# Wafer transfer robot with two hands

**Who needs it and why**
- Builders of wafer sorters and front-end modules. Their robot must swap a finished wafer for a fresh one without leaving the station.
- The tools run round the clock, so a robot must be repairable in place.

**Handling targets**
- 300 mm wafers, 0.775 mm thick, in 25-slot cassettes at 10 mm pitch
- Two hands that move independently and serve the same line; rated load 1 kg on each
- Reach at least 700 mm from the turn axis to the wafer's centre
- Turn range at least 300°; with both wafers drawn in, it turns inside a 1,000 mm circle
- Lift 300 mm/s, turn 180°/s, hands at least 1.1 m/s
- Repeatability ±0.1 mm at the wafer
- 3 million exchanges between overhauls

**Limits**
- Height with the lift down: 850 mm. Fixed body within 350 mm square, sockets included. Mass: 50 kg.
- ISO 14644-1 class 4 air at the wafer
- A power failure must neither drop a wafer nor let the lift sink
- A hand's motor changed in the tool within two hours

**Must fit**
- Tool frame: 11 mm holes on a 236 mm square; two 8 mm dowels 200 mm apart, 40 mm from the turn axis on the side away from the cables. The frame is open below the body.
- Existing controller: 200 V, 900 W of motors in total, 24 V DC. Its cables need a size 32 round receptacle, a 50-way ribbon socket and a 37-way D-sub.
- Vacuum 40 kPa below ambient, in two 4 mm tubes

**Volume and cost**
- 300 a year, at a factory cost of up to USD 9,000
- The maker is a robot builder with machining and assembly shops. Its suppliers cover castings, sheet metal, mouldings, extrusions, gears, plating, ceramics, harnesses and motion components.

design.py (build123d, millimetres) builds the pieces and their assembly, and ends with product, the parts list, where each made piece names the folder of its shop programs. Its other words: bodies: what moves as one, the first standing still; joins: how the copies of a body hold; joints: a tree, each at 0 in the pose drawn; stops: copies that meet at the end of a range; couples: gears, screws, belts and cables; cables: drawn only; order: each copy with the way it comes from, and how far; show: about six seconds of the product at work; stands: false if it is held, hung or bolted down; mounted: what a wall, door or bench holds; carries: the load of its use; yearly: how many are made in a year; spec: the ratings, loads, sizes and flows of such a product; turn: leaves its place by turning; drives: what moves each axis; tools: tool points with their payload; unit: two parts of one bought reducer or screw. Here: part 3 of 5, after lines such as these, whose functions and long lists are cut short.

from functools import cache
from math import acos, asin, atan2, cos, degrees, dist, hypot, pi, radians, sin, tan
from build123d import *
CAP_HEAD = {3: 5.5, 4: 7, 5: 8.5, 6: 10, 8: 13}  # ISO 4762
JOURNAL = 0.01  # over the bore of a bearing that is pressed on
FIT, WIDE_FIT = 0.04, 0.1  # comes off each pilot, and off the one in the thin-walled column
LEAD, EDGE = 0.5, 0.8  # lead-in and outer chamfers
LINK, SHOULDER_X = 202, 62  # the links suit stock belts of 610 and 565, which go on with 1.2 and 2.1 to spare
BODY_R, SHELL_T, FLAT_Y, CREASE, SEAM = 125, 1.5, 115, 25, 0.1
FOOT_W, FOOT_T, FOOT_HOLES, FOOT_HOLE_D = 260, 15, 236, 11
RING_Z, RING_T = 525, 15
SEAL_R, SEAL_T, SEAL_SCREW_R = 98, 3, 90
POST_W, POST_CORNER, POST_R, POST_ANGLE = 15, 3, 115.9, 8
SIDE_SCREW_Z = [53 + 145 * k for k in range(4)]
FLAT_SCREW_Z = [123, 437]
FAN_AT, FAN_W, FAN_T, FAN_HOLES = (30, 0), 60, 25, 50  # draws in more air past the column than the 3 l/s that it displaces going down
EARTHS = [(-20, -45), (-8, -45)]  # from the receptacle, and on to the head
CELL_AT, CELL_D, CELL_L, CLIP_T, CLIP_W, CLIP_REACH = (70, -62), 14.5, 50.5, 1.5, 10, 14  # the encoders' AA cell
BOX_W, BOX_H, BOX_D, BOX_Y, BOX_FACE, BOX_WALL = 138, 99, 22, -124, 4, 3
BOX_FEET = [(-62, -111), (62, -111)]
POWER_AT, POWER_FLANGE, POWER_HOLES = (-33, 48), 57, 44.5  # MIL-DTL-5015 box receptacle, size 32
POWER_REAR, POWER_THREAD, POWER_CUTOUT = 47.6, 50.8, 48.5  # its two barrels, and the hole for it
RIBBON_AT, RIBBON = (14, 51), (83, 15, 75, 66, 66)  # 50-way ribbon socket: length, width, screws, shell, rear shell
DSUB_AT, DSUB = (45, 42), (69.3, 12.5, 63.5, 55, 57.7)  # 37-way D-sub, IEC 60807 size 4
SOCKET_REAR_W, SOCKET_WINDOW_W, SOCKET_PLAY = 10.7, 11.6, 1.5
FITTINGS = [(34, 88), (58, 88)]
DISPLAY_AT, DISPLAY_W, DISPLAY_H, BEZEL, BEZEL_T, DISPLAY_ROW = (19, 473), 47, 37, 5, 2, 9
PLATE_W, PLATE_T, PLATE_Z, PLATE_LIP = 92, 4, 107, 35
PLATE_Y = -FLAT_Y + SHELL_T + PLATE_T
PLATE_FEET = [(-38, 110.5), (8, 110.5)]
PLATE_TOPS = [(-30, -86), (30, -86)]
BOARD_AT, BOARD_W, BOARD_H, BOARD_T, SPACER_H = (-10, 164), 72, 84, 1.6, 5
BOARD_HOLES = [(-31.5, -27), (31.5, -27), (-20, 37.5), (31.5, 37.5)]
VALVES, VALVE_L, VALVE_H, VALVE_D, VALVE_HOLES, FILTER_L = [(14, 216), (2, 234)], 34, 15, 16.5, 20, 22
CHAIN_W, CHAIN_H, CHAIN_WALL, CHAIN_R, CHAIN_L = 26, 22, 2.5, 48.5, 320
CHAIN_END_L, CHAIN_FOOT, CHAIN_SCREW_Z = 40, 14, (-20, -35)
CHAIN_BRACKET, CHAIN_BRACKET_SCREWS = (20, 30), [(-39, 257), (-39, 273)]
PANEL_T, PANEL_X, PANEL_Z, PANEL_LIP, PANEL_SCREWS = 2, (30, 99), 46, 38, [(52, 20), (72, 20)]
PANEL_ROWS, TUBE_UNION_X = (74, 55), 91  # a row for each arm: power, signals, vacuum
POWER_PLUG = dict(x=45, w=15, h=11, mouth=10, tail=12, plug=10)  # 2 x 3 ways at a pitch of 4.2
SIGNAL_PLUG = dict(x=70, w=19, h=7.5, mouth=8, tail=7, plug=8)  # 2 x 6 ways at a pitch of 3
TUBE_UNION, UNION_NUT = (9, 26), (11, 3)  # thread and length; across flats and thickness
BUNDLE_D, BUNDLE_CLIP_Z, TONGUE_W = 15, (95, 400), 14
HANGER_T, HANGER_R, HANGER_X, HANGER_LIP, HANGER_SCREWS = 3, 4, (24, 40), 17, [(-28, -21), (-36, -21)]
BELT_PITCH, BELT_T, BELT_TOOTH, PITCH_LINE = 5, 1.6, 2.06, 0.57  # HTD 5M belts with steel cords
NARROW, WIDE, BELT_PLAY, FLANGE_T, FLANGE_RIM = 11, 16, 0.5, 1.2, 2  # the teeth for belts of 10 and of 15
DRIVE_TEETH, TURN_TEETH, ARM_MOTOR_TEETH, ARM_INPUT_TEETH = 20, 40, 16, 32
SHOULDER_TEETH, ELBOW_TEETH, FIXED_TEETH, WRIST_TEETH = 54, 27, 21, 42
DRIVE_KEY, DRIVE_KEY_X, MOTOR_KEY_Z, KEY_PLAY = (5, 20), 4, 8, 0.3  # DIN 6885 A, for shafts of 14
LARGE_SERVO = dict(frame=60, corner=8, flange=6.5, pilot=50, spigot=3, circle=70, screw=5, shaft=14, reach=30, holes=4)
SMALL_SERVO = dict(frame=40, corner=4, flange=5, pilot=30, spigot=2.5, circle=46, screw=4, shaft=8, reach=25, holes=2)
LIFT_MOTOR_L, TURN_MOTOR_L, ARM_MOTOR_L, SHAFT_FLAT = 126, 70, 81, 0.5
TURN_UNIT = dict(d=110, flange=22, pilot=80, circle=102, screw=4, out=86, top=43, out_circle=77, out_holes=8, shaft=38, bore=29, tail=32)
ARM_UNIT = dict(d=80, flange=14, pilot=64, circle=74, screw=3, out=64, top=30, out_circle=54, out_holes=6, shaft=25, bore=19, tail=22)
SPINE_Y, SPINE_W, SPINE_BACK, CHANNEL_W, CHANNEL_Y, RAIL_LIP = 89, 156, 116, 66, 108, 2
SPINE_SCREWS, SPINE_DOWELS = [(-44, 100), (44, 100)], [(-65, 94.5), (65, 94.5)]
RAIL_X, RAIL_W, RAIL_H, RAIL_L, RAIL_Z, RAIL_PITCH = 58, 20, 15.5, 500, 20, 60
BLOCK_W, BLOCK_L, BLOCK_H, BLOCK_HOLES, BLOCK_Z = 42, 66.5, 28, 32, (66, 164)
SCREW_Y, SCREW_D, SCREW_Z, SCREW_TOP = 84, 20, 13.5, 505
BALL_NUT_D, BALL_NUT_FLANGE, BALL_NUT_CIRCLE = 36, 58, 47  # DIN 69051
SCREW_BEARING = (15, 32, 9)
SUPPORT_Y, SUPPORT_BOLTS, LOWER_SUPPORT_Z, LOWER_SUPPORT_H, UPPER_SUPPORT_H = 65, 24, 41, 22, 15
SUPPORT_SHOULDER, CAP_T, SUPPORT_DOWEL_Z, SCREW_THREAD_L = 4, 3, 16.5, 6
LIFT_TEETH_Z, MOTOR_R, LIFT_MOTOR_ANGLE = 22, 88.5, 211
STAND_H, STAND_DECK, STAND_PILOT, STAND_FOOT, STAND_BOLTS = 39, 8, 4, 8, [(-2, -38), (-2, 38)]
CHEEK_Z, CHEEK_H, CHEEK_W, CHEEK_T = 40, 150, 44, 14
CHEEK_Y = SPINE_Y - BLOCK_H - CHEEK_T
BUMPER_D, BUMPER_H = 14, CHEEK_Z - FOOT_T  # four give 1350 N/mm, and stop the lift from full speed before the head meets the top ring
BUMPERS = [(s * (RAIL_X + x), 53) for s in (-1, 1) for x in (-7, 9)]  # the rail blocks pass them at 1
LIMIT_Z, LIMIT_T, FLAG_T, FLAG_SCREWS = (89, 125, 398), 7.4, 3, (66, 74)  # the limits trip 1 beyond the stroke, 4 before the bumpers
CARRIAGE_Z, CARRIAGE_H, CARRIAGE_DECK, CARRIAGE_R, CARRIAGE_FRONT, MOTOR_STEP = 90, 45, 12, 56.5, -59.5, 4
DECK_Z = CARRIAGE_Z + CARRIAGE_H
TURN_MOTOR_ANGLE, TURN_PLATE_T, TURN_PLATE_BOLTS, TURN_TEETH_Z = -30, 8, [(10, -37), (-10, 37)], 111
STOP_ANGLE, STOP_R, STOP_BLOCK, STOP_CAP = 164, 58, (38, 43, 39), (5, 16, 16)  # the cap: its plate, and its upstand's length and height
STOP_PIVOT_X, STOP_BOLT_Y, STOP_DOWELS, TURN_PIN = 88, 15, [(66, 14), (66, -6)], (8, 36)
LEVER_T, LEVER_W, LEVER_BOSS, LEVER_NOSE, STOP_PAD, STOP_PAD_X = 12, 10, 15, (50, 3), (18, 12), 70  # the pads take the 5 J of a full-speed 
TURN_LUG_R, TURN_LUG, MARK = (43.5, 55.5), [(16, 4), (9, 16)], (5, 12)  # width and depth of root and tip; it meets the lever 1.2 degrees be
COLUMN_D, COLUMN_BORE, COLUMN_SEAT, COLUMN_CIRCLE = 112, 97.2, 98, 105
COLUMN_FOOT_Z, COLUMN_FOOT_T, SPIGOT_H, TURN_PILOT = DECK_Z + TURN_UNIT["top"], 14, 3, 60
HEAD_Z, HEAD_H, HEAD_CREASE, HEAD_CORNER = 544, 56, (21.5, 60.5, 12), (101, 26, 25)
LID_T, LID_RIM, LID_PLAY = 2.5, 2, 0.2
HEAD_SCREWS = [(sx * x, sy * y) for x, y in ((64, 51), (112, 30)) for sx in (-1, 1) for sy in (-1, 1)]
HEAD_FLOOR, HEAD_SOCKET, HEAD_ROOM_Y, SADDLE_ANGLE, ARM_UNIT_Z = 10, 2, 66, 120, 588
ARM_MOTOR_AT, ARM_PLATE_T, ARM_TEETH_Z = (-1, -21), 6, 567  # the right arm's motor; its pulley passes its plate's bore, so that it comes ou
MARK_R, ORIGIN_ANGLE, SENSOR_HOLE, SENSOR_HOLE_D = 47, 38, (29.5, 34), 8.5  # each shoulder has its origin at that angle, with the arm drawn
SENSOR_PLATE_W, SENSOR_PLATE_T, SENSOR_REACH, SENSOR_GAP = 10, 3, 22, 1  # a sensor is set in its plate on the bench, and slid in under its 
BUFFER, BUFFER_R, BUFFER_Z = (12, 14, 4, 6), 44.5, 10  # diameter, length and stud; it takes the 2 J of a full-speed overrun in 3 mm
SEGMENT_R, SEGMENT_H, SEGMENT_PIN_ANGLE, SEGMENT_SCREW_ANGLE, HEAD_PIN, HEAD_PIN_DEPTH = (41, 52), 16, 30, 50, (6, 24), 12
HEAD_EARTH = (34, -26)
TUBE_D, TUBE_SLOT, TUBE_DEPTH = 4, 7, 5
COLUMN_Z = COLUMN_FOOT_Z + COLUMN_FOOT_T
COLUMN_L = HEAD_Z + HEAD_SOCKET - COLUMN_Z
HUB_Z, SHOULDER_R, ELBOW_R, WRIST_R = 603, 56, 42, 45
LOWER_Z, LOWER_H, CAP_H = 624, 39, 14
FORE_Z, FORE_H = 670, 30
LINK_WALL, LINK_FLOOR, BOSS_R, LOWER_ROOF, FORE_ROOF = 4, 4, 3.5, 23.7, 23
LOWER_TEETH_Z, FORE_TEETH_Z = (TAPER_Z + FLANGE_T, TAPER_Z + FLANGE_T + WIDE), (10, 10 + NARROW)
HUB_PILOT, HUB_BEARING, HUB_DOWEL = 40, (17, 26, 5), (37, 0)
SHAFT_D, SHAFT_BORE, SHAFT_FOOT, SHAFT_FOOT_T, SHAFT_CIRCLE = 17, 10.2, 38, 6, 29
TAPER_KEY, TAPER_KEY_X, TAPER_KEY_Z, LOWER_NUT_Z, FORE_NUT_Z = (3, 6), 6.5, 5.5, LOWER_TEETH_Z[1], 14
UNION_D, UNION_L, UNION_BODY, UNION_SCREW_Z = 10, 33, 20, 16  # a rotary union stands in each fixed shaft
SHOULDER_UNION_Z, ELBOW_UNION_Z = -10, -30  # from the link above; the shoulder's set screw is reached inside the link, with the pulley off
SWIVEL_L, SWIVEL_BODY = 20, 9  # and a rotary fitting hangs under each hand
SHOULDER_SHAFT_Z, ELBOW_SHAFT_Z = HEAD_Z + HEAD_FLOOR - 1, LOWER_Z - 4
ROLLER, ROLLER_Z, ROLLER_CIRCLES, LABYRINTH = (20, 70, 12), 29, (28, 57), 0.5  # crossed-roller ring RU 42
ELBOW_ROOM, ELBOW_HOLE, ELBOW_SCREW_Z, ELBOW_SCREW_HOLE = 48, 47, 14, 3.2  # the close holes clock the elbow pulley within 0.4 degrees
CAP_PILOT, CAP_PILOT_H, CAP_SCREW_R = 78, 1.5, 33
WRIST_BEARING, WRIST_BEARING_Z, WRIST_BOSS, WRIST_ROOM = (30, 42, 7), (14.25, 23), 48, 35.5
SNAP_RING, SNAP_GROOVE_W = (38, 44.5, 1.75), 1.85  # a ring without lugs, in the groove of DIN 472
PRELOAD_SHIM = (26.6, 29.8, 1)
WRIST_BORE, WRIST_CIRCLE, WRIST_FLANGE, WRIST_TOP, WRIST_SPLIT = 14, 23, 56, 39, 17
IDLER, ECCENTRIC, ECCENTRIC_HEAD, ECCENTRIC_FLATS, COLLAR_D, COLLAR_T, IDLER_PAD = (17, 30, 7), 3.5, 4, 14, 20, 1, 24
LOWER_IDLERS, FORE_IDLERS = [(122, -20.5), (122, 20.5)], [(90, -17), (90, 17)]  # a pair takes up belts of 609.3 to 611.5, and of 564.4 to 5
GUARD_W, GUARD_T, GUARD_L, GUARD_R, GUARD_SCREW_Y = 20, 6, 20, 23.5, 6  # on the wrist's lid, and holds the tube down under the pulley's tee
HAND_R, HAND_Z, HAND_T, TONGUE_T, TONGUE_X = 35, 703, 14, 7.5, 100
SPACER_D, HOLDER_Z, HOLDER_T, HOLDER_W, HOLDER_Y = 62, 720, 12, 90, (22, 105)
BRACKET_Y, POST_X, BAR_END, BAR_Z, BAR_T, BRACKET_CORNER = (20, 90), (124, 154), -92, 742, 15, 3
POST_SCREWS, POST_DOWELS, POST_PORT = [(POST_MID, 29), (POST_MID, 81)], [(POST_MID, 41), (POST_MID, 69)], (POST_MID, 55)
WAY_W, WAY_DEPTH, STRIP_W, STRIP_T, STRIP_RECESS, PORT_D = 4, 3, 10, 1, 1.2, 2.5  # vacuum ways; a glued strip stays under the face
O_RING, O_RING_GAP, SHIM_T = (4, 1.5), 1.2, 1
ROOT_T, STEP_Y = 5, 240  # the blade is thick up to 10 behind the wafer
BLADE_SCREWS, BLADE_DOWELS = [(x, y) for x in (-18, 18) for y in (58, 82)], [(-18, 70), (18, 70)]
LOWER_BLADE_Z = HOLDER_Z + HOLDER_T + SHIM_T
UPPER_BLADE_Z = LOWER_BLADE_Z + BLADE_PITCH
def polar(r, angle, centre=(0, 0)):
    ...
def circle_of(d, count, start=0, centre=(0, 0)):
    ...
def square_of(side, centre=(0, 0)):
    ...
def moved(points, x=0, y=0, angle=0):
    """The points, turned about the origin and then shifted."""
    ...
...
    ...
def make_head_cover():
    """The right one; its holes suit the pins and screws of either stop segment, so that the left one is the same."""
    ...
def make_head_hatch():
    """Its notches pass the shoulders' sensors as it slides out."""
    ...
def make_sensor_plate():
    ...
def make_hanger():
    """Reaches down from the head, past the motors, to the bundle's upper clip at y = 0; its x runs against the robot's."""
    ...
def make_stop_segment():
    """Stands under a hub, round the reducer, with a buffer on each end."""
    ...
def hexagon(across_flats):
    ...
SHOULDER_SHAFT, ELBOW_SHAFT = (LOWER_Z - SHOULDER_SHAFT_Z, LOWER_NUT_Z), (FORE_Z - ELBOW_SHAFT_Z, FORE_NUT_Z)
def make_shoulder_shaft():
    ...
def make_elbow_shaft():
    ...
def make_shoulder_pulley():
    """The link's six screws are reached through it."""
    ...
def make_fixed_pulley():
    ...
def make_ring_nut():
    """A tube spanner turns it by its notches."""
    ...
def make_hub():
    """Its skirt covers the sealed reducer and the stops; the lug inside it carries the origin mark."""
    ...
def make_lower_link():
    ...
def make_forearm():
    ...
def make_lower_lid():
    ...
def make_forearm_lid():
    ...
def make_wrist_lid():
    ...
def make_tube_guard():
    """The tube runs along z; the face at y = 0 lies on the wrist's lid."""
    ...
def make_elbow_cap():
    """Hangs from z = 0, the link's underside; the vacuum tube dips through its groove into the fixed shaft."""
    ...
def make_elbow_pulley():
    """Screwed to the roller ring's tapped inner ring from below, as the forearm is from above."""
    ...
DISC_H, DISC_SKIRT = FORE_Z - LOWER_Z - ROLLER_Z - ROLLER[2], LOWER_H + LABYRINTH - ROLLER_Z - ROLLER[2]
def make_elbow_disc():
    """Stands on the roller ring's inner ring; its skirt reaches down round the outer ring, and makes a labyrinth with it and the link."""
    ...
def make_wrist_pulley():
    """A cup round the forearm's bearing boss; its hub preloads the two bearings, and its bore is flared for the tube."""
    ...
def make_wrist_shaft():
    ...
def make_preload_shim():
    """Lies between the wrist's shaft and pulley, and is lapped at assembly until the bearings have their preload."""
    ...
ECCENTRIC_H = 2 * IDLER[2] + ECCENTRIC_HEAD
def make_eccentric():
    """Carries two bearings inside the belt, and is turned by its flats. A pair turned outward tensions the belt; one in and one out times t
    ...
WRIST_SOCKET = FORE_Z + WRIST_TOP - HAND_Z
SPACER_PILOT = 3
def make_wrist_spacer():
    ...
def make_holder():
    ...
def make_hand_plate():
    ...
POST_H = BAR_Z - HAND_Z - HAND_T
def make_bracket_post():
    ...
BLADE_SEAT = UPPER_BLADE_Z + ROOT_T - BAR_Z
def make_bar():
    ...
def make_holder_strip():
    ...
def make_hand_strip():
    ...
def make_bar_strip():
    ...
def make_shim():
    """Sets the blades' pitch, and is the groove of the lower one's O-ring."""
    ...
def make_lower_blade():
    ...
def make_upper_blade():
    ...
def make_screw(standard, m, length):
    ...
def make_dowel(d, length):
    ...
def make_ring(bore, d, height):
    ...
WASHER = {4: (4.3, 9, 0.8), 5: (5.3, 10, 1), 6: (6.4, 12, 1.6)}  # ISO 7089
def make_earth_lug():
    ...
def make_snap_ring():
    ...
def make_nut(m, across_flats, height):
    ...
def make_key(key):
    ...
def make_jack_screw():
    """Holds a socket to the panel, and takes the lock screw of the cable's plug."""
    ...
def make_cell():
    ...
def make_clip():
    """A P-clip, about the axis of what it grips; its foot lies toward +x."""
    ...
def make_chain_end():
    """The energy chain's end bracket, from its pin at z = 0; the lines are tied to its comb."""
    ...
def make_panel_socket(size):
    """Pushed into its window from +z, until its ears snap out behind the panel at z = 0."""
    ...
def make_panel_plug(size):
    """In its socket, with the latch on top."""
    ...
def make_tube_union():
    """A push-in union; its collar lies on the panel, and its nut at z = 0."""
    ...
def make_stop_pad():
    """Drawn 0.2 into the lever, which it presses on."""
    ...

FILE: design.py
def raceway(size, play):
    bore, d, w = size
    r, groove = (bore + 0.32 * (d - bore)) / 2 + play, 0.05 * (d - bore)
    return [(r, w / 2 - groove), (r - groove, w / 2), (r, w / 2 + groove)]


def make_inner_ring(size):
    bore, _, w = size
    race = raceway(size, 0)
    with BuildPart() as p:
        turned((bore / 2, 0), (race[0][0], 0), *race, (race[0][0], w), (bore / 2, w))
    return p.part


def make_outer_ring(size):
    """With the balls and the shields."""
    bore, d, w = size
    race, lip = raceway(size, 0.05), (d - 0.32 * (d - bore)) / 2
    with BuildPart() as p:
        turned((race[0][0], 0.3), (lip, 0.3), (lip, 0), (d / 2, 0), (d / 2, w), (lip, w), (lip, w - 0.3), (race[0][0], w - 0.3), *reversed(race))
    return p.part


def make_roller_inner():
    bore, _, w = ROLLER
    with BuildPart() as p:
        turned((bore / 2, 0), (20.5, 0), (20.5, w / 2 - 2), (22.5, w / 2), (20.5, w / 2 + 2), (20.5, w), (bore / 2, w))
        tapped_through(on_top(ROLLER_INNER_SCREWS, w), 3, w)
    return p.part


def make_roller_outer():
    _, d, w = ROLLER
    with BuildPart() as p:
        turned((20.6, 0), (d / 2, 0), (d / 2, w), (20.6, w), (20.6, w / 2 + 2), (22.6, w / 2), (20.6, w / 2 - 2))
        counterbored(on_top(ROLLER_OUTER_SCREWS, w), 3, w, 3.3)
    return p.part


def shaft_flat(d, z0, z1):
    pocket(panel(2, d, 0, (d / 2 + 1 - SHAFT_FLAT, 0)), z0, z1)


def make_servo(servo, length, plugs):
    """Stator, encoder and plugs, behind the flange's face at z = 0; plugs: their sizes and places."""
    w, r = servo["frame"], servo["shaft"] / 2 + 0.1
    with BuildPart() as p:
        raise_(panel(w, w, servo["corner"]), -length, 0)
        for at in circle_of(servo["circle"], 4, 45):
            pocket(slot(at, (1.5 * at[0], 1.5 * at[1]), CAP_HEAD[servo["screw"]] + 1), -length, -servo["flange"])
        cleared(on_top(servo_holes(servo), 0), servo["screw"], servo["flange"])
        raise_(disc((servo["pilot"] - FIT) / 2), 0, servo["spigot"])
        turned((0, servo["spigot"]), (r, servo["spigot"]), (r, -9.9), (w / 4 + 0.1, -9.9), (w / 4 + 0.1, -45.1), (0, -45.1), mode=Mode.SUBTRACT)
        for size, at in plugs:
            with Locations(at):
                Box(*size)
    return p.part


def make_rotor(servo):
    r = servo["shaft"] / 2
    with BuildPart() as p:
        turned((0, servo["reach"]), (r, servo["reach"], LEAD), (r, -10), (servo["frame"] / 4, -10), (servo["frame"] / 4, -45), (0, -45))
        if servo is LARGE_SERVO:
            key_at(DRIVE_KEY, DRIVE_KEY_X, MOTOR_KEY_Z, Mode.SUBTRACT)
        else:
            shaft_flat(2 * r, 5, servo["reach"])
    return p.part


LIFT_PLUGS = [((12, 10, 14), (-15.5, -35, -30)), ((12, 8, 12), (-15.5, -34, -100))]
TURN_PLUGS = [((12, 8, 14), (5.5, -34, -26)), ((8, 8, 12), (-0.5, -34, -56))]
ARM_PLUGS = [((12, 10, 8), (x, 0, -ARM_MOTOR_L - 4)) for x in (-8, 8)]


def make_unit_case(unit):
    """A hollow strain-wave unit with a crossed-roller bearing; it stands on z = 0."""
    r, race, shaft = unit["d"] / 2, unit["out"] / 2 - 0.9, unit["shaft"] / 2 + 0.1
    with BuildPart() as p:
        turned((shaft, -2), ((unit["pilot"] - FIT) / 2, -2, LEAD), ((unit["pilot"] - FIT) / 2, 0), (r, 0), (r, unit["flange"], LEAD), (race, unit["flange"]),
               (race, 11), (race + 2, 9), (race, 7), (race, 4), (shaft, 4))
        cleared(on_top(unit_holes(unit), unit["flange"]), unit["screw"], unit["flange"])
    return p.part


def make_unit_output(unit, pilot=0):
    r, top, shaft = unit["out"] / 2, unit["top"], unit["shaft"] / 2 + 0.1
    race = r - 1
    with BuildPart() as p:
        turned((shaft, 4.1), (race, 4.1), (race, 7), (race + 2, 9), (race, 11), (race, unit["flange"] + 0.5), (r - FIT / 2, unit["flange"] + 0.5), (r - FIT / 2, top, LEAD),
               (shaft, top), (shaft, 14.1), (shaft + 8, 14.1), (shaft + 8, 7.9), (shaft, 7.9))
        if pilot:
            raise_(disc((pilot - FIT) / 2) - disc(shaft), top, top + SPIGOT_H)
        tapped_through(on_top(output_holes(unit), top), 4, 12)
    return p.part


def make_unit_input(unit):
    r, bore = unit["shaft"] / 2, unit["bore"] / 2
    with BuildPart() as p:
        turned((bore, -unit["tail"]), (r, -unit["tail"], LEAD), (r, 8), (r + 8, 8), (r + 8, 14), (r, 14), (r, unit["top"] - 3), (bore, unit["top"] - 3))
        shaft_flat(2 * r, -unit["tail"], -2.5)
    return p.part


def rail_section(play=0):
    w = RAIL_W / 2 + play
    half = [(w, 0), (w, -7), (w - 2, -9), (w - 2, -11), (w, -13), (w, -RAIL_H - play)]
    return polygon(*reversed(half), *((-x, y) for x, y in half))


def make_rail():
    with BuildPart() as p:
        raise_(rail_section(), 0, RAIL_L)
        holes(on_front([(0, z) for z in RAIL_HOLES], -RAIL_H), (9.5, 0), (9.5, 8.5), (6, 8.5), (6, RAIL_H))
    return p.part


def make_rail_block():
    with BuildPart() as p:
        raise_(panel(BLOCK_W, BLOCK_H - 6, 1, (0, -BLOCK_H / 2 - 3)) - rail_section(0.05), -BLOCK_L / 2, BLOCK_L / 2)
        tapped_through(on_front(square_of(BLOCK_HOLES), -BLOCK_H), 5, 8)
    return p.part


SCREW_SEAT_Z = LOWER_SUPPORT_Z + SUPPORT_SHOULDER


def make_ball_screw():
    r, end, (d, _, w) = SCREW_D / 2, LARGE_SERVO["shaft"] / 2, SCREW_BEARING
    collar = SCREW_SEAT_Z + 2 * w
    with BuildPart() as p:
        turned((0, SCREW_Z), (end, SCREW_Z, LEAD), (end, SCREW_SEAT_Z - SCREW_THREAD_L), (d / 2, SCREW_SEAT_Z - SCREW_THREAD_L), (d / 2, collar), (r, collar), (r, SCREW_TOP),
               ((d + JOURNAL) / 2, SCREW_TOP), ((d + JOURNAL) / 2, SCREW_TOP + w, LEAD), (0, SCREW_TOP + w))
        key_at(DRIVE_KEY, DRIVE_KEY_X, SCREW_Z + 1, Mode.SUBTRACT)
    return p.part


def make_ball_nut():
    with BuildPart() as p:
        raise_(disc(BALL_NUT_FLANGE / 2) & panel(80, 44), 0, 10)
        raise_(disc((BALL_NUT_D - FIT) / 2), 2 - CARRIAGE_H, 0)
        pocket(disc(SCREW_D / 2 + 0.05), -CARRIAGE_H, 10)
        cleared(on_top(moved(BALL_NUT_SCREWS, y=-SCREW_Y), 10), 6, 10)
    return p.part


def make_belt(teeth0, teeth1, end, width, idlers=()):
    """From a pulley at the origin to one at end, for teeth of that width."""
    def line(t):
        spread = [(*at, IDLER[1] / 2 + BELT_TOOTH + t) for at in idlers]
        return wrap((0, 0, pulley_r(teeth0) + t), *spread[:1], (*end, pulley_r(teeth1) + t), *spread[1:])
    inside = line(-BELT_TOOTH) + disc(pulley_r(teeth0)) + disc(pulley_r(teeth1), end) if idlers else line(0)
    with BuildPart() as p:
        raise_(line(BELT_T) - inside, BELT_PLAY, width - BELT_PLAY)
    return p.part


def make_bumper(d, height, m, stud):
    with BuildPart() as p:
        turned((0, -stud), (m / 2, -stud), (m / 2, 0), (d / 2, 0), (d / 2, height, 1), (0, height))
    return p.part


def make_round_sensor():
    """It senses at z = 0."""
    with BuildPart() as p:
        raise_(disc(2.5), -22, 0)
    return p.part


def make_flat_sensor():
    """Its screw is at the origin, and it senses 8 further along y."""
    with BuildPart() as p:
        raise_(panel(8, 16, 0, (0, 4)), 0, LIMIT_T)
        pocket(panel(8, 8), 4, LIMIT_T)
        drilled(on_top(ORIGIN, 4), 3.2, 4)
    return p.part


def make_fan():
    r = FAN_W / 2 - 1.5
    with BuildPart() as p:
        raise_(panel(FAN_W, FAN_W, 4) - disc(r), 0, FAN_T)
        raise_(panel(2 * r + 1, 3) + panel(3, 2 * r + 1), 0, 2)
        raise_(disc(14), 0, FAN_T - 1)
        for k in range(7):
            raise_(Rot(Z=360 * k / 7) * polygon((12, -1), (26, 4), (25, 10), (12, 2)), 3, FAN_T - 2)
        cleared(on_top(square_of(FAN_HOLES), FAN_T), 4, FAN_T)
    return p.part


def make_power_receptacle():
    with BuildPart() as p:
        raise_(panel(POWER_FLANGE, POWER_FLANGE, 5), 0, 3)
        turned((0, -18), (POWER_REAR / 2, -18), (POWER_REAR / 2, 3), (POWER_THREAD / 2, 3), (POWER_THREAD / 2, 22, 1), (22.5, 22), (22.5, 10), (0, 10))
        for at in ORIGIN + circle_of(16, 6, 30) + circle_of(31, 12):
            raise_(disc(1, at), 10, 19)
        cleared(on_top(square_of(POWER_HOLES), 3), 4, 3)
    return p.part


def make_d_socket(socket):
    length, width, _, shell, rear = socket
    face = blended(polygon((-4.5, -shell / 2), (4.5, 1.6 - shell / 2), (4.5, shell / 2 - 1.6), (-4.5, shell / 2)), 2.5)
    with BuildPart() as p:
        raise_(panel(width, length, 1.5), 0, 1)
        raise_(face, 0, 7)
        raise_(panel(SOCKET_REAR_W, rear, 2.5), -10, 0)
        pocket(panel(3, shell - 10), 3, 7)
        cleared(on_top(socket_screws((0, 0), socket), 1), 3, 1)
    return p.part


def make_fitting(m, thread, d, height):
    """A push-in fitting for the vacuum tube."""
    with BuildPart() as p:
        turned((PORT_D / 2, -thread), (m / 2, -thread), (m / 2, 0), (d / 2, 0), (d / 2, height - 3, LEAD), (d / 2 - 1.2, height - 3), (d / 2 - 1.2, height - 1.2), (d / 2 - 0.3, height - 1.2),
               (d / 2 - 0.3, height), (TUBE_D / 2, height), (TUBE_D / 2, 1), (PORT_D / 2, 1))
    return p.part


def rotor_seat(z):
    """The bore in which a rotary fitting's spindle runs, from the end of its body at z."""
    return [(3.05, z), (3.05, z - 6), (PORT_D / 2, z - 6)]


def make_union():
    """The half of a rotary union that stands still; the tube enters it at z = 0."""
    with BuildPart() as p:
        turned((TUBE_D / 2, 0), (UNION_D / 2, 0, LEAD), (UNION_D / 2, UNION_BODY), *rotor_seat(UNION_BODY), (PORT_D / 2, 12), (TUBE_D / 2, 12))
    return p.part


def make_hand_fitting():
    with BuildPart() as p:
        turned((PORT_D / 2, -4), (2.5, -4), (2.5, 0), (UNION_D / 2, 0), (UNION_D / 2, SWIVEL_BODY), *rotor_seat(SWIVEL_BODY))
    return p.part


def make_spindle(body, length):
    """The half of a rotary union or fitting that turns with its tube."""
    r = UNION_D / 2 - 0.5
    with BuildPart() as p:
        turned((PORT_D / 2, body - 5.95), (3, body - 5.95), (3, body + 0.05), (r, body + 0.05), (r, length, LEAD), (TUBE_D / 2, length), (TUBE_D / 2, length - 10), (PORT_D / 2, length - 10))
    return p.part


DISPLAY_FRONT, DISPLAY_BACK = PLATE_T + SHELL_T + BEZEL_T - 1, 18
LENSES = [(0, s * DISPLAY_ROW) for s in (-1, 1)]


def make_display():
    """Two vacuum switches in one case; its ears lie on the service plate at z = 0."""
    with BuildPart() as p:
        raise_(panel(DISPLAY_W, DISPLAY_H, 2), -DISPLAY_BACK, DISPLAY_FRONT)
        raise_(panel(14, DISPLAY_H + 20, 2), -2.5, 0)
        cleared(on_top(DISPLAY_SCREWS, 0), 3, 2.5)
        for _, y in LENSES:
            pocket(panel(23, 12, 0, (0, y)), DISPLAY_FRONT - 1, DISPLAY_FRONT)
            for at in [(x, y + k) for x in (-17, 17) for k in (-3.5, 3.5)]:
                raise_(panel(6, 3.5, 1, at), DISPLAY_FRONT, DISPLAY_FRONT + 0.8)
    return p.part


def make_lens():
    with BuildPart() as p:
        raise_(panel(23, 12), 0, 1)
    return p.part


def make_valve():
    """Lies on the service plate; supply at -x, filter at +x, gauge port and lead on its upper side."""
    with BuildPart() as p:
        raise_(panel(VALVE_L, VALVE_H, 1), 0, VALVE_D)
        drilled(on_top([(s * VALVE_HOLES / 2, 0) for s in (-1, 1)], VALVE_D), 3.2, VALVE_D)
        tapped_through([radial(VALVE_L / 2, 0, VALVE_D / 2)], 5, 4.5)
    return p.part


def make_filter():
    with BuildPart() as p:
        turned((0, -4), (2.5, -4), (2.5, 0), (5.5, 0), (5.5, FILTER_L - 5, 1), (4, FILTER_L - 5), (4, FILTER_L), (0, FILTER_L))
    return p.part


def make_board_spacer():
    with BuildPart() as p:
        raise_(hexagon(5.5) - disc(1.6), 0, SPACER_H)
    return p.part


# ================================================================ where the pieces stand
SIDES = (-1, 1)  # the left arm carries the lower hand, the right one the upper
HUBS = [Pos(s * SHOULDER_X, 0, HUB_Z) * Rot(Z=-90) for s in SIDES]
LOWERS = [Pos(s * SHOULDER_X, 0, LOWER_Z) * Rot(Z=-90) for s in SIDES]
ELBOWS = [p * Pos(LINK, 0, 0) for p in LOWERS]
FORES = [Pos(s * SHOULDER_X, -LINK, FORE_Z) * Rot(Z=-90) for s in SIDES]
WRISTS = [Pos(s * SHOULDER_X, -2 * LINK, FORE_Z) for s in SIDES]
WRIST_ENDS = [p * Pos(LINK, 0, 0) for p in FORES]
LEFT_HAND, RIGHT_HAND, BLADES = Pos(-SHOULDER_X, -2 * LINK), Pos(SHOULDER_X, -2 * LINK), Pos(0, -2 * LINK)
HALVES = [Rot(Z=180), Rot(Z=0)]  # the head's two drives are alike, half a turn apart
ARM_UNITS = [h * Pos(SHOULDER_X, 0, ARM_UNIT_Z) for h in HALVES]
ARM_MOTORS = [h * Pos(*ARM_MOTOR_AT, HEAD_Z + HEAD_FLOOR) * Rot(Z=90) for h in HALVES]
ARM_PLATES = [h * Pos(*ARM_MOTOR_AT, HEAD_Z + HEAD_FLOOR + ARM_PLATE_T) * Rot(X=180) for h in HALVES]
ARM_MOTOR_PULLEYS = [h * Pos(*ARM_MOTOR_AT, ARM_TEETH_Z + NARROW) * Rot(Z=90) * Rot(X=180) for h in HALVES]
ARM_INPUT_PULLEYS = [h * Pos(SHOULDER_X, 0, ARM_TEETH_Z) for h in HALVES]
IDLERS = [p * Pos(*at, idler_z(z)) for links, idlers, z in ((LOWERS, LOWER_IDLERS, LOWER_TEETH_Z), (FORES, FORE_IDLERS, FORE_TEETH_Z)) for p in links for at in idlers]
SHOULDER_SHAFTS, ELBOW_SHAFTS = [h * Pos(SHOULDER_X, 0, SHOULDER_SHAFT_Z) for h in HALVES], [p * Pos(Z=ELBOW_SHAFT_Z - LOWER_Z) * Rot(Z=180) for p in ELBOWS]
UNIONS = sunk(SHOULDER_SHAFTS, -SHOULDER_SHAFT[0] - SHOULDER_UNION_Z) + sunk(ELBOW_SHAFTS, -ELBOW_SHAFT[0] - ELBOW_UNION_Z)
HAND_FITTINGS = [hand * beneath(ORIGIN, z)[0] for hand, z in ((LEFT_HAND, HOLDER_Z + SPACER_PILOT), (RIGHT_HAND, HAND_Z + WRIST_SOCKET))]
SEGMENTS = [Pos(s * SHOULDER_X, 0, HEAD_Z + HEAD_H) * Rot(Z=90 + s * (SEGMENT_ANGLE - 90)) for s in SIDES]
STOP = Rot(Z=STOP_ANGLE) * Pos(Z=DECK_Z)
CELL_Z = FOOT_T + CLIP_T + CELL_D / 2
CELL = Pos(*CELL_AT, CELL_Z) * Rot(Y=90)
STAND = Pos(*LIFT_MOTOR_AT, FOOT_T) * Rot(Z=LIFT_MOTOR_ANGLE)
LIFT_MOTOR = STAND * Pos(Z=STAND_H) * Rot(X=180)
TURN_PLATE = Pos(*TURN_MOTOR_AT, DECK_Z - MOTOR_STEP) * Rot(Z=TURN_MOTOR_ANGLE)
TURN_MOTOR = TURN_PLATE * Pos(Z=TURN_PLATE_T) * Rot(X=180)
BALL_SCREW = Pos(0, SCREW_Y) * Rot(Z=-90)
DRIVE_PULLEYS = [STAND * Pos(Z=LIFT_TEETH_Z - FOOT_T), BALL_SCREW * Pos(Z=LIFT_TEETH_Z + WIDE) * Rot(X=180), TURN_PLATE * Pos(Z=TURN_TEETH_Z + NARROW - WIDE - DECK_Z + MOTOR_STEP)]
TURN_INPUT_PULLEY = Pos(Z=TURN_TEETH_Z + NARROW) * Rot(X=180)
BOX = Pos(0, BOX_Y + BOX_D, FOOT_T) * Rot(X=90)
DISPLAY = Pos(DISPLAY_AT[0], PLATE_Y, DISPLAY_AT[1]) * Rot(X=90)
LIMITS = [radial(POST_R - POST_W / 2, POST_ANGLES[1], z + 8, inward=True) * Rot(Z=90) for z in LIMIT_Z]
TURN_SENSOR = radial(COLUMN_D / 2 + 1, STOP_ANGLE, ORIGIN_Z, inward=True)
SENSOR_Z, SENSOR_PLATE_Z = HUB_Z - SENSOR_GAP, HEAD_Z + HEAD_H - LID_T - SENSOR_PLATE_T
PANEL = Pos(Y=-CLIP_R) * Rot(X=90)
BUNDLE_CLIPS = [Pos(Z=z) * Rot(Y=flip) * Rot(Z=-90) for z, flip in zip(BUNDLE_CLIP_Z, (0, 180))]
EARTH_LUGS = on_top(EARTHS, FOOT_T) + beneath([HEAD_EARTH], HEAD_Z + HEAD_SOCKET)


def facing_in(at, y):
    return Pos(at[0], y, at[1]) * Rot(Z=180) * Rot(X=90)


def in_rows(x):
    return [PANEL * Pos(x, z) for z in PANEL_ROWS]


def each(frames, places):
    return [f * p for f in frames for p in places]


def set_screw_seat(pulley, length):
    _, width, bore, _, hub_h, _ = pulley
    tip = DRIVE_KEY_X + DRIVE_KEY[0] if pulley is DRIVE_PULLEY else bore / 2 - SHAFT_FLAT
    return radial(tip + length, 0, width + FLANGE_T + hub_h / 2)


def cap(m, length, places):
    return [p * make_screw("ISO4762", m, length) for p in places]


def flush(m, length, places):
    return [p * make_screw("ISO10642", m, length) for p in places]


def many(shape, places):
    return [p * shape for p in places]


if __name__ == "__main__":
    top_z, lid_z, floor_z = RING_Z + RING_T, HEAD_Z + HEAD_H, HEAD_Z + HEAD_FLOOR
    large, small = servo_holes(LARGE_SERVO), servo_holes(SMALL_SERVO)
    screw_bearings = on_top([(0, SCREW_Y)], SCREW_SEAT_Z) + on_top([(0, SCREW_Y)], SCREW_SEAT_Z + SCREW_BEARING[2])
    hub_bearings = each(LOWERS, on_top(ORIGIN, 2 - HUB_BEARING[2]))
    wrist_bearings = each(WRISTS, [Pos(Z=z) for z in WRIST_BEARING_Z])
    shoulder_pulleys = [h * Pos(SHOULDER_X, 0, LOWER_Z) for h in HALVES]
    fixed_pulleys, clip_screw = each(FORES, [Rot(Z=180)]), Pos(CLIP_R - 2 * CLIP_T, CLIP_REACH) * Rot(Y=-90)
    stand_bolts, turn_bolts = each([STAND], on_top(STAND_BOLTS, STAND_FOOT)), each([TURN_PLATE], on_top(TURN_PLATE_BOLTS, TURN_PLATE_T))
    arm_bolts = on_top(ARM_PLATE_SCREWS, floor_z + ARM_PLATE_T)
    valves = [facing_in(at, PLATE_Y) for at in VALVES]
    stop_cap, holder_z, hand_z = STOP * Pos(Z=STOP_BLOCK[2]), HOLDER_Z + HOLDER_T, HAND_Z + HAND_T
    assembly = Compound(children=[
        make_foot(),  # Foot-1
        Pos(Z=FOOT_T) * make_spine(),  # Spine-1
        *many(make_dowel(5, 20), on_top(SPINE_DOWELS, FOOT_T - 10) + on_top(SPINE_DOWELS, RING_Z - 10)),  # Spine dowel
        *cap(8, 20, beneath(SPINE_SCREWS, 8.5) + on_top(SPINE_SCREWS, top_z - 8.5)),  # Spine screw
        *many(make_post(), [Rot(Z=a) * Pos(POST_R, 0, FOOT_T) for a in POST_ANGLES]),  # Post
        *cap(5, 20, beneath(POSTS, 5.5) + on_top(POSTS, top_z - 5.5)),  # Post screw
        Pos(Z=RING_Z) * make_top_ring(),  # Top ring-1
        Pos(Z=top_z - SEAL_T) * make_seal_ring(),  # Seal ring-1
        *flush(3, 10, on_top(SEAL_SCREWS, top_z)),  # Seal ring screw
        *many(make_screw("ISO4026", 8, 12), on_top(EYEBOLTS, top_z)),  # Eyebolt plug
        Pos(Z=SHELL_Z) * make_front_shell(),  # Front shell-1
        Pos(Z=SHELL_Z) * make_rear_shell(),  # Rear shell-1
        *many(make_screw("ISO7380", 4, 8), [radial(BODY_R, a, z) for a in POST_ANGLES for z in SIDE_SCREW_Z] + on_front([(0, z) for z in FLAT_SCREW_Z], -FLAT_Y)),  # Shell screw
        Pos(*FAN_AT, FOOT_T) * make_fan(),  # Fan-1
        *cap(4, 30, on_top(square_of(FAN_HOLES, FAN_AT), FOOT_T + FAN_T)),  # Fan screw
        *many(make_earth_lug(), EARTH_LUGS),  # Earth lug
        *cap(4, 8, sunk(EARTH_LUGS, -WASHER[4][2])),  # Earth screw
        CELL * make_cell(),  # Encoder cell-1
        CELL * make_clip(),  # Cell clip-1
        *cap(4, 8, on_top([CLIP_SCREW], FOOT_T + 2 * CLIP_T)),  # Clip screw
        *many(make_bumper(BUMPER_D, BUMPER_H, 5, 7), on_top(BUMPERS, FOOT_T) + beneath(BUMPERS, RING_Z)),  # Lift bumper

        BOX * make_connector_box(),  # Connector box-1
        *cap(4, 20, beneath(BOX_FEET, 4.5)),  # Box screw
        BOX * Pos(*POWER_AT, BOX_D) * make_power_receptacle(),  # Power receptacle-1
        *many(make_screw("ISO7380", 4, 8), each([BOX], on_top(square_of(POWER_HOLES, POWER_AT), BOX_D + 3))),  # Receptacle screw
        BOX * Pos(*RIBBON_AT, BOX_D) * make_d_socket(RIBBON),  # Encoder socket-1
        BOX * Pos(*DSUB_AT, BOX_D) * make_d_socket(DSUB),  # Signal socket-1
        *many(make_jack_screw(), each([BOX], on_top(socket_screws(RIBBON_AT, RIBBON) + socket_screws(DSUB_AT, DSUB), BOX_D + 1))),  # Jack screw
        *many(make_fitting(8, 10, 12, 10), each([BOX], on_top(FITTINGS, BOX_D))),  # Panel fitting
        Pos(Y=PLATE_Y) * Rot(X=90) * make_service_plate(),  # Service plate-1
        *cap(3, 8, on_back(PLATE_FEET, PLATE_Y)),  # Plate foot screw
        *flush(4, 16, on_top(PLATE_TOPS, top_z - SEAL_T)),  # Plate top screw
        *many(make_board_spacer(), on_back(moved(BOARD_HOLES, *BOARD_AT), PLATE_Y)),  # Board spacer
        facing_in(BOARD_AT, PLATE_Y + SPACER_H) * make_board(),  # Interface board-1
        *cap(3, 10, on_back(moved(BOARD_HOLES, *BOARD_AT), PLATE_Y + SPACER_H + BOARD_T)),  # Board screw
        *many(make_valve(), valves),  # Valve
        *cap(3, 20, on_back(VALVE_SCREWS, PLATE_Y + VALVE_D)),  # Valve screw
        *many(make_filter(), each(valves, [radial(VALVE_L / 2, 0, VALVE_D / 2)])),  # Filter
        DISPLAY * make_display(),  # Vacuum display-1
        *many(make_lens(), each([DISPLAY], on_top(LENSES, DISPLAY_FRONT - 1))),  # Display lens
        *cap(3, 6, each([DISPLAY], beneath(DISPLAY_SCREWS, -2.5))),  # Display screw
        DISPLAY * Pos(Z=PLATE_T + SHELL_T) * make_bezel(),  # Bezel-1
        facing_in(CHAIN_BRACKET_AT, PLATE_Y) * make_chain_bracket(),  # Chain bracket-1
        *flush(4, 12, on_front(CHAIN_BRACKET_SCREWS, PLATE_Y - PLATE_T)),  # Chain bracket screw
        *many(make_chain_end(), CHAIN_ENDS),  # Chain end

        *flush(4, 16, each(CHAIN_ENDS, sunk(CHAIN_SCREWS, CHAIN_H / 2 - CHAIN_WALL - CHAIN_FOOT))),  # Chain screw
        PANEL * make_connector_panel(),  # Connector panel-1
        *cap(4, 10, beneath(PANEL_SCREWS, CARRIAGE_Z - PANEL_T)),  # Panel screw
        *many(make_panel_socket(POWER_PLUG), in_rows(POWER_PLUG["x"])),  # Carriage power socket
        *many(make_panel_plug(POWER_PLUG), in_rows(POWER_PLUG["x"])),  # Carriage power plug
        *many(make_panel_socket(SIGNAL_PLUG), in_rows(SIGNAL_PLUG["x"])),  # Carriage signal socket
        *many(make_panel_plug(SIGNAL_PLUG), in_rows(SIGNAL_PLUG["x"])),  # Carriage signal plug
        *many(make_tube_union(), each(in_rows(TUBE_UNION_X), [Rot(Z=90)])),  # Tube union
        *many(make_nut(TUBE_UNION[0], *UNION_NUT), each(in_rows(TUBE_UNION_X), [Rot(Z=90) * Rot(X=180)])),  # Tube union nut
        facing_in((0, BUNDLE_CLIP_Z[1]), -CLIP_R - HANGER_T) * make_hanger(),  # Hanger-1
        *cap(3, 10, beneath(HANGER_SCREWS, HEAD_Z + HEAD_SOCKET - HANGER_T)),  # Hanger screw
        *many(make_clip(), BUNDLE_CLIPS),  # Bundle clip
        *cap(4, 12, each(BUNDLE_CLIPS, [clip_screw])),  # Bundle clip screw
        *many(make_nut(4, 7, 3.2), [p * Pos(CLIP_R + t, CLIP_REACH) * Rot(Y=90) for p, t in zip(BUNDLE_CLIPS, (PANEL_T, HANGER_T))]),  # Bundle clip nut

        *many(make_rail(), [Pos(s * RAIL_X, SPINE_Y, RAIL_Z) for s in SIDES]),  # Rail
        *cap(5, 16, on_front(on_both_rails([(0, RAIL_Z + z) for z in RAIL_HOLES]), SPINE_Y - RAIL_H + 8.5)),  # Rail screw
        *many(make_rail_block(), [Pos(s * RAIL_X, SPINE_Y, z) for z in BLOCK_Z for s in SIDES]),  # Rail block
        Pos(0, SCREW_Y, LOWER_SUPPORT_Z) * make_lower_support(),  # Lower support-1
        Pos(0, SCREW_Y, UPPER_SUPPORT_Z) * make_upper_support(),  # Upper support-1
        *cap(6, 50, on_front(SUPPORT_SCREWS, SUPPORT_Y)),  # Support screw
        *many(make_dowel(5, 14), on_back(SUPPORT_DOWELS, CHANNEL_Y - 7)),  # Support dowel
        *many(make_inner_ring(SCREW_BEARING), screw_bearings),  # Thrust bearing inner
        *many(make_outer_ring(SCREW_BEARING), screw_bearings),  # Thrust bearing outer
        Pos(0, SCREW_Y, SCREW_TOP) * make_inner_ring(SCREW_BEARING),  # End bearing inner-1
        Pos(0, SCREW_Y, SCREW_TOP) * make_outer_ring(SCREW_BEARING),  # End bearing outer-1
        Pos(0, SCREW_Y, LOWER_SUPPORT_Z + LOWER_SUPPORT_H) * make_bearing_cap(),  # Bearing cap-1
        *cap(4, 10, on_top(moved(CAP_SCREWS, y=SCREW_Y), LOWER_SUPPORT_Z + LOWER_SUPPORT_H + CAP_T)),  # Bearing cap screw
        BALL_SCREW * make_ball_screw(),  # Ball screw-1
        Pos(0, SCREW_Y, DECK_Z) * make_ball_nut(),  # Ball nut-1
        *cap(6, 20, on_top(BALL_NUT_SCREWS, DECK_Z + 10)),  # Ball nut screw
        *many(make_ring_nut(), sunk(LOWERS, -LOWER_NUT_Z) + sunk(FORES, -FORE_NUT_Z) + beneath([(0, SCREW_Y)], SCREW_SEAT_Z)),  # Ring nut
        STAND * make_motor_stand(),  # Motor stand-1
        *many(make_ring(*WASHER[6]), stand_bolts),  # Stand washer
        *cap(6, 20, sunk(stand_bolts, -WASHER[6][2])),  # Stand screw
        LIFT_MOTOR * make_servo(LARGE_SERVO, LIFT_MOTOR_L, LIFT_PLUGS),  # Lift motor-1
        LIFT_MOTOR * make_rotor(LARGE_SERVO),  # Lift rotor-1
        *cap(5, 14, each([LIFT_MOTOR, TURN_MOTOR], beneath(large, -LARGE_SERVO["flange"]))),  # Large motor screw
        *many(make_drive_pulley(), DRIVE_PULLEYS),  # Drive pulley
        *many(make_key(DRIVE_KEY), [p * Pos(DRIVE_KEY_X, 0, z) for p, z in ((LIFT_MOTOR, MOTOR_KEY_Z), (BALL_SCREW, SCREW_Z + 1), (TURN_MOTOR, MOTOR_KEY_Z))]),  # Drive key
        *many(make_screw("ISO4026", 4, 6), each(DRIVE_PULLEYS, [set_screw_seat(DRIVE_PULLEY, 6)]) + [TURN_INPUT_PULLEY * set_screw_seat(TURN_PULLEY, 6)]),  # Large set screw
        Pos(*LIFT_MOTOR_AT, LIFT_TEETH_Z) * make_belt(DRIVE_TEETH, DRIVE_TEETH, (-LIFT_MOTOR_AT[0], SCREW_Y - LIFT_MOTOR_AT[1]), WIDE),  # Lift belt-1
        *many(make_flat_sensor(), LIMITS),  # Lift sensor
        *cap(3, 10, sunk(LIMITS, -4)),  # Lift sensor screw

        Pos(Z=CARRIAGE_Z) * make_carriage(),  # Carriage-1
        *many(make_cheek(), on_front(on_both_rails(ORIGIN), CHEEK_Y + CHEEK_T)),  # Cheek
        *many(make_dowel(5, 20), on_back(on_both_rails(CHEEK_DOWELS), CHEEK_Y - 10)),  # Cheek dowel
        *cap(6, 20, on_back(on_both_rails(CHEEK_SCREWS), CHEEK_Y + CHEEK_T - 6.5)),  # Cheek screw
        *cap(5, 16, on_front(on_both_rails(BLOCK_SCREWS), CHEEK_Y + 5.5)),  # Block screw
        Rot(Z=POST_ANGLES[1]) * Pos(Z=CARRIAGE_Z - FLAG_T) * make_flag(),  # Flag-1
        *cap(3, 8, beneath([polar(r, POST_ANGLES[1]) for r in FLAG_SCREWS], CARRIAGE_Z - FLAG_T)),  # Flag screw
        Pos(Z=DECK_Z) * make_unit_case(TURN_UNIT),  # Turn reducer-1
        Pos(Z=DECK_Z) * make_unit_output(TURN_UNIT, TURN_PILOT),  # Turn flexspline output-1
        Pos(Z=DECK_Z) * make_unit_input(TURN_UNIT),  # Turn wave generator-1
        *cap(4, 30, on_top(unit_holes(TURN_UNIT), DECK_Z + TURN_UNIT["flange"])),  # Turn reducer screw
        TURN_INPUT_PULLEY * make_turn_pulley(),  # Turn pulley-1
        TURN_PLATE * make_turn_motor_plate(),  # Turn motor plate-1
        *many(make_ring(*WASHER[5]), turn_bolts),  # Turn plate washer
        *cap(5, 20, sunk(turn_bolts, -WASHER[5][2])),  # Turn plate screw
        TURN_MOTOR * make_servo(LARGE_SERVO, TURN_MOTOR_L, TURN_PLUGS),  # Turn motor-1
        TURN_MOTOR * make_rotor(LARGE_SERVO),  # Turn rotor-1
        Pos(Z=TURN_TEETH_Z) * make_belt(TURN_TEETH, DRIVE_TEETH, TURN_MOTOR_AT, NARROW),  # Turn belt-1
        STOP * make_stop_block(),  # Stop block-1
        *many(make_dowel(8, 24), each([STOP], on_top(STOP_DOWELS, -12))),  # Stop block dowel
        STOP * Pos(STOP_PIVOT_X, 0, STOP_PIN_Z) * make_dowel(*TURN_PIN),  # Turn stop pin-1
        STOP * Pos(Z=LEVER_Z) * make_stop_lever(),  # Stop lever-1
        *many(make_stop_pad(), each([STOP], on_top([(STOP_PAD_X, s * (LEVER_W + STOP_PAD[1] - 0.2) / 2) for s in SIDES], LEVER_Z))),  # Stop pad
        stop_cap * make_stop_cap(),  # Stop cap-1
        *cap(6, 55, each([stop_cap], on_top(STOP_SCREWS, STOP_CAP[0]))),  # Stop block screw
        *many(make_round_sensor(), on_top(SHOULDER_SENSORS, SENSOR_Z) + [TURN_SENSOR]),  # Origin sensor
        *many(make_nut(5, 8, 2.5), beneath(SHOULDER_SENSORS, SENSOR_PLATE_Z) + [radial(STOP_R + STOP_CAP[1], STOP_ANGLE, ORIGIN_Z)]),  # Sensor nut

        Pos(Z=COLUMN_FOOT_Z) * make_column_foot(),  # Column foot-1
        *cap(4, 20, on_top(output_holes(TURN_UNIT), COLUMN_Z + SPIGOT_H - 4)),  # Turn output screw
        *many(make_dowel(*MARK), [radial(COLUMN_D / 2 - 0.2, STOP_ANGLE, ORIGIN_Z, inward=True)] + each(HUBS, on_top([(-MARK_R, 0)], 0))),  # Origin mark
        Pos(Z=COLUMN_Z + SPIGOT_H) * make_sleeve(),  # Cable sleeve-1
        *cap(3, 8, on_top(SLEEVE_SCREWS, COLUMN_Z + SPIGOT_H + 3)),  # Sleeve screw
        Pos(Z=COLUMN_Z) * make_column(),  # Column-1
        *cap(4, 20, beneath(COLUMN_FOOT_SCREWS, COLUMN_FOOT_Z) + on_top(COLUMN_TOP_SCREWS, floor_z)),  # Column screw
        *many(make_dowel(3, 10), [Pos(*at, z - 5) for at, z in zip(COLUMN_DOWELS, (COLUMN_Z, COLUMN_Z + COLUMN_L))]),  # Column dowel
        Pos(Z=HEAD_Z) * make_head(),  # Head-1
        *many(make_screw("ISO7380", 3, 6), each([Pos(Z=HEAD_Z)], CORNER_SCREWS)),  # Head corner screw
        *many(make_head_cover(), each(HALVES, [Pos(Z=lid_z - LID_T)])),  # Head cover
        *flush(3, 8, on_top(HEAD_SCREWS, lid_z)),  # Head cover screw
        *many(make_head_hatch(), each(HALVES, [Pos(Z=lid_z - LID_T)])),  # Head hatch
        *flush(3, 8, on_top(HEAD_HATCH_SCREWS, lid_z)),  # Hatch screw
        *many(make_sensor_plate(), on_top(SHOULDER_SENSORS, SENSOR_PLATE_Z)),  # Sensor plate
        *flush(3, 8, on_top(SENSOR_PLATE_SCREWS, lid_z - LID_T)),  # Sensor plate screw
        *many(make_dowel(*HEAD_PIN), on_top(HEAD_PINS, lid_z - LID_T - HEAD_PIN_DEPTH)),  # Head stop pin
        *many(make_stop_segment(), SEGMENTS),  # Stop segment
        *cap(4, 25, on_top(HEAD_STOP_SCREWS, lid_z + SEGMENT_H - 4.5)),  # Segment screw
        *many(make_bumper(*BUFFER), each(SEGMENTS, BUFFER_SEATS)),  # Buffer
        *many(make_arm_motor_plate(), ARM_PLATES),  # Arm motor plate
        *many(make_ring(*WASHER[4]), arm_bolts),  # Arm plate washer
        *cap(4, 14, sunk(arm_bolts, -WASHER[4][2])),  # Arm plate screw
        *many(make_servo(SMALL_SERVO, ARM_MOTOR_L, ARM_PLUGS), ARM_MOTORS),  # Arm motor
        *many(make_rotor(SMALL_SERVO), ARM_MOTORS),  # Arm rotor
        *cap(4, 10, each(ARM_MOTORS, beneath(small, -SMALL_SERVO["flange"]))),  # Arm motor screw
        *many(make_arm_motor_pulley(), ARM_MOTOR_PULLEYS),  # Arm motor pulley
        *many(make_arm_input_pulley(), ARM_INPUT_PULLEYS),  # Arm input pulley
        *many(make_screw("ISO4026", 3, 5), each(ARM_MOTOR_PULLEYS, [set_screw_seat(ARM_MOTOR_PULLEY, 5)]) + each(ARM_INPUT_PULLEYS, [set_screw_seat(ARM_INPUT_PULLEY, 5)])),  # Small set screw
        *many(make_belt(ARM_MOTOR_TEETH, ARM_INPUT_TEETH, (SHOULDER_X - ARM_MOTOR_AT[0], -ARM_MOTOR_AT[1]), NARROW), each(HALVES, [Pos(*ARM_MOTOR_AT, ARM_TEETH_Z)])),  # Arm drive belt
        *many(make_unit_case(ARM_UNIT), ARM_UNITS),  # Arm reducer
        *many(make_unit_output(ARM_UNIT), [Pos(s * SHOULDER_X, 0, ARM_UNIT_Z) * Rot(Z=-90) for s in SIDES]),  # Arm flexspline output
        *many(make_unit_input(ARM_UNIT), ARM_UNITS),  # Arm wave generator
        *cap(3, 20, each(ARM_UNITS, on_top(ARM_UNIT_SCREWS, ARM_UNIT["flange"]))),  # Arm reducer screw
        *many(make_shoulder_shaft(), SHOULDER_SHAFTS),  # Shoulder shaft
        *cap(3, 10, each(SHOULDER_SHAFTS, on_top(SHAFT_SCREWS, SHAFT_FOOT_T))),  # Shoulder shaft screw
        *many(make_dowel(5, 12), each(SHOULDER_SHAFTS + ELBOW_SHAFTS, on_top(SHAFT_DOWELS, -SHAFT_FOOT_T))),  # Shaft dowel
        *many(make_union(), UNIONS),  # Rotary union
        *many(make_spindle(UNION_BODY, UNION_L), UNIONS),  # Union spindle
        *many(make_screw("ISO4026", 3, 3), each(UNIONS, [radial(UNION_D / 2 + 3, 90, UNION_SCREW_Z)])),  # Union screw
        *many(make_key(TAPER_KEY), each(shoulder_pulleys + fixed_pulleys, [Pos(TAPER_KEY_X, 0, TAPER_KEY_Z)])),  # Taper key
        *many(make_shoulder_pulley(), shoulder_pulleys),  # Shoulder pulley

        *many(make_hub(), HUBS),  # Shoulder hub
        *many(make_dowel(4, 10), each(LOWERS, on_top([HUB_DOWEL], -6.5)) + each(ELBOWS, on_top([ELBOW_CAP_DOWEL], CAP_PILOT_H - 4.5))),  # Link dowel
        *many(make_inner_ring(HUB_BEARING), hub_bearings),  # Hub bearing inner
        *many(make_outer_ring(HUB_BEARING), hub_bearings),  # Hub bearing outer
        *many(make_lower_link(), LOWERS),  # Lower link
        *flush(4, 20, each(LOWERS, on_top(output_holes(ARM_UNIT), LINK_FLOOR))),  # Shoulder screw
        *many(make_belt(SHOULDER_TEETH, ELBOW_TEETH, (LINK, 0), WIDE, LOWER_IDLERS), sunk(LOWERS, -LOWER_TEETH_Z[0])),  # Lower belt
        *many(make_ring(*IDLER), each(IDLERS, [Pos(Z=0), Pos(Z=IDLER[2])])),  # Idler bearing
        *many(make_eccentric(), IDLERS),  # Eccentric
        *cap(4, 20, each(IDLERS, on_top([(ECCENTRIC, 0)], ECCENTRIC_H - 4.5))),  # Eccentric screw
        *many(make_lower_lid(), sunk(LOWERS, LID_T - LOWER_H)),  # Lower lid
        *flush(3, 8, each(LOWERS, on_top(LOWER_LID_SCREWS, LOWER_H))),  # Lower lid screw
        *many(make_roller_outer(), sunk(ELBOWS, -ROLLER_Z)),  # Elbow bearing outer
        *many(make_roller_inner(), sunk(ELBOWS, -ROLLER_Z)),  # Elbow bearing inner
        *cap(3, 16, each(ELBOWS, on_top(ROLLER_OUTER_SCREWS, ROLLER_Z + ROLLER[2] - 3.3))),  # Elbow bearing screw
        *many(make_elbow_cap(), ELBOWS),  # Elbow cap
        *cap(4, 20, each(ELBOWS, beneath(ELBOW_CAP_SCREWS, 4.5 - CAP_H))),  # Elbow cap screw
        *many(make_elbow_shaft(), ELBOW_SHAFTS),  # Elbow shaft
        *cap(3, 12, each(ELBOW_SHAFTS, on_top(SHAFT_SCREWS, SHAFT_FOOT_T))),  # Elbow shaft screw
        *many(make_fixed_pulley(), fixed_pulleys),  # Fixed pulley

        *many(make_elbow_pulley(), each(ELBOWS, [Rot(Z=180)])),  # Elbow pulley
        *cap(3, 20, each(ELBOWS, beneath(ROLLER_INNER_SCREWS, ELBOW_SCREW_Z))),  # Elbow pulley screw
        *many(make_elbow_disc(), sunk(FORES, DISC_H)),  # Elbow disc
        *many(make_forearm(), FORES),  # Forearm
        *flush(3, 14, each(FORES, on_top(ROLLER_INNER_SCREWS, LINK_FLOOR))),  # Elbow screw
        *many(make_belt(FIXED_TEETH, WRIST_TEETH, (LINK, 0), NARROW, FORE_IDLERS), sunk(FORES, -FORE_TEETH_Z[0])),  # Forearm belt
        *many(make_forearm_lid(), sunk(FORES, LID_T - FORE_H)),  # Forearm lid
        *flush(3, 8, each(FORES, on_top(FORE_LID_SCREWS, FORE_H))),  # Forearm lid screw
        *many(make_wrist_lid(), WRIST_ENDS),  # Wrist lid
        *flush(3, 8, each(WRIST_ENDS, beneath(WRIST_LID_SCREWS, 0))),  # Wrist lid screw
        *many(make_tube_guard(), each(WRIST_ENDS, [Pos(-GUARD_R, 0, LID_T) * Rot(Z=90) * Rot(X=90)])),  # Tube guard
        *flush(3, 8, each(WRIST_ENDS, beneath(GUARD_SCREWS, 0))),  # Guard screw
        *many(make_outer_ring(WRIST_BEARING), wrist_bearings),  # Wrist bearing outer
        *many(make_inner_ring(WRIST_BEARING), wrist_bearings),  # Wrist bearing inner
        *many(make_snap_ring(), sunk(WRISTS, SNAP_RING[2] - WRIST_BEARING_Z[1])),  # Snap ring
        *many(make_wrist_shaft(), WRISTS),  # Wrist shaft
        *many(make_preload_shim(), sunk(WRISTS, -WRIST_SPLIT)),  # Preload shim
        *many(make_dowel(3, 10), each(WRISTS, on_top([WRIST_DOWEL], WRIST_SPLIT + PRELOAD_SHIM[2] - 5))),  # Wrist dowel

        *many(make_wrist_pulley(), WRISTS),  # Wrist pulley
        *cap(3, 25, each(WRISTS, on_top(WRIST_SCREWS, WRIST_TOP - 3.5))),  # Wrist screw

        LEFT_HAND * Pos(Z=HAND_Z) * make_wrist_spacer(),  # Wrist spacer-1
        WRISTS[0] * Pos(*HAND_DOWEL, WRIST_TOP - 5) * make_dowel(3, 24),  # Spacer dowel-1
        WRISTS[1] * Pos(*HAND_DOWEL, WRIST_TOP - 5) * make_dowel(3, 10),  # Hand dowel-1
        LEFT_HAND * Pos(Z=HOLDER_Z) * make_holder(),  # Holder-1
        *flush(4, 30, each([LEFT_HAND], on_top(HAND_SCREWS, holder_z))),  # Holder screw
        LEFT_HAND * Pos(Z=holder_z - STRIP_RECESS) * make_holder_strip(),  # Holder strip-1
        BLADES * Pos(Z=LOWER_BLADE_Z - SHIM_T) * make_shim(),  # Shim-1
        BLADES * Pos(Z=LOWER_BLADE_Z) * make_lower_blade(),  # Lower blade-1
        RIGHT_HAND * Pos(Z=HAND_Z) * make_hand_plate(),  # Hand plate-1
        *flush(4, 16, each([RIGHT_HAND], on_top(HAND_SCREWS, hand_z))),  # Hand plate screw
        *many(make_screw("ISO4026", 4, 8), each([LEFT_HAND * Pos(Z=HOLDER_Z + SPACER_PILOT), RIGHT_HAND * Pos(Z=HAND_Z + WRIST_SOCKET)], on_top(LEVEL_SCREWS, 8))),  # Levelling screw
        RIGHT_HAND * Pos(Z=hand_z - STRIP_RECESS) * make_hand_strip(),  # Hand strip-1
        RIGHT_HAND * Pos(Z=BAR_Z - POST_H) * make_bracket_post(),  # Bracket post-1
        *many(make_dowel(4, 36), each([RIGHT_HAND], on_top(POST_DOWELS, BAR_Z - POST_H - 5.5))),  # Bracket dowel
        RIGHT_HAND * Pos(Z=BAR_Z) * make_bar(),  # Bar-1
        *cap(5, 40, each([RIGHT_HAND], on_top(POST_SCREWS, BAR_Z + BAR_T - 6.5))),  # Bracket screw
        RIGHT_HAND * Pos(Z=BAR_Z + BAR_T - STRIP_RECESS) * make_bar_strip(),  # Bar strip-1
        BLADES * Pos(Z=UPPER_BLADE_Z) * make_upper_blade(),  # Upper blade-1
        *flush(3, 10, each([BLADES], on_top(BLADE_SCREWS, LOWER_BLADE_Z + ROOT_T) + beneath(BLADE_SCREWS, UPPER_BLADE_Z))),  # Blade screw
        *many(make_dowel(3, 8), each([BLADES], on_top(BLADE_DOWELS, holder_z - 4.5) + beneath(BLADE_DOWELS, BAR_Z + BLADE_SEAT + 5.5))),  # Blade dowel
        *many(make_hand_fitting(), HAND_FITTINGS),  # Hand fitting
        *many(make_spindle(SWIVEL_BODY, SWIVEL_L), HAND_FITTINGS),  # Fitting spindle
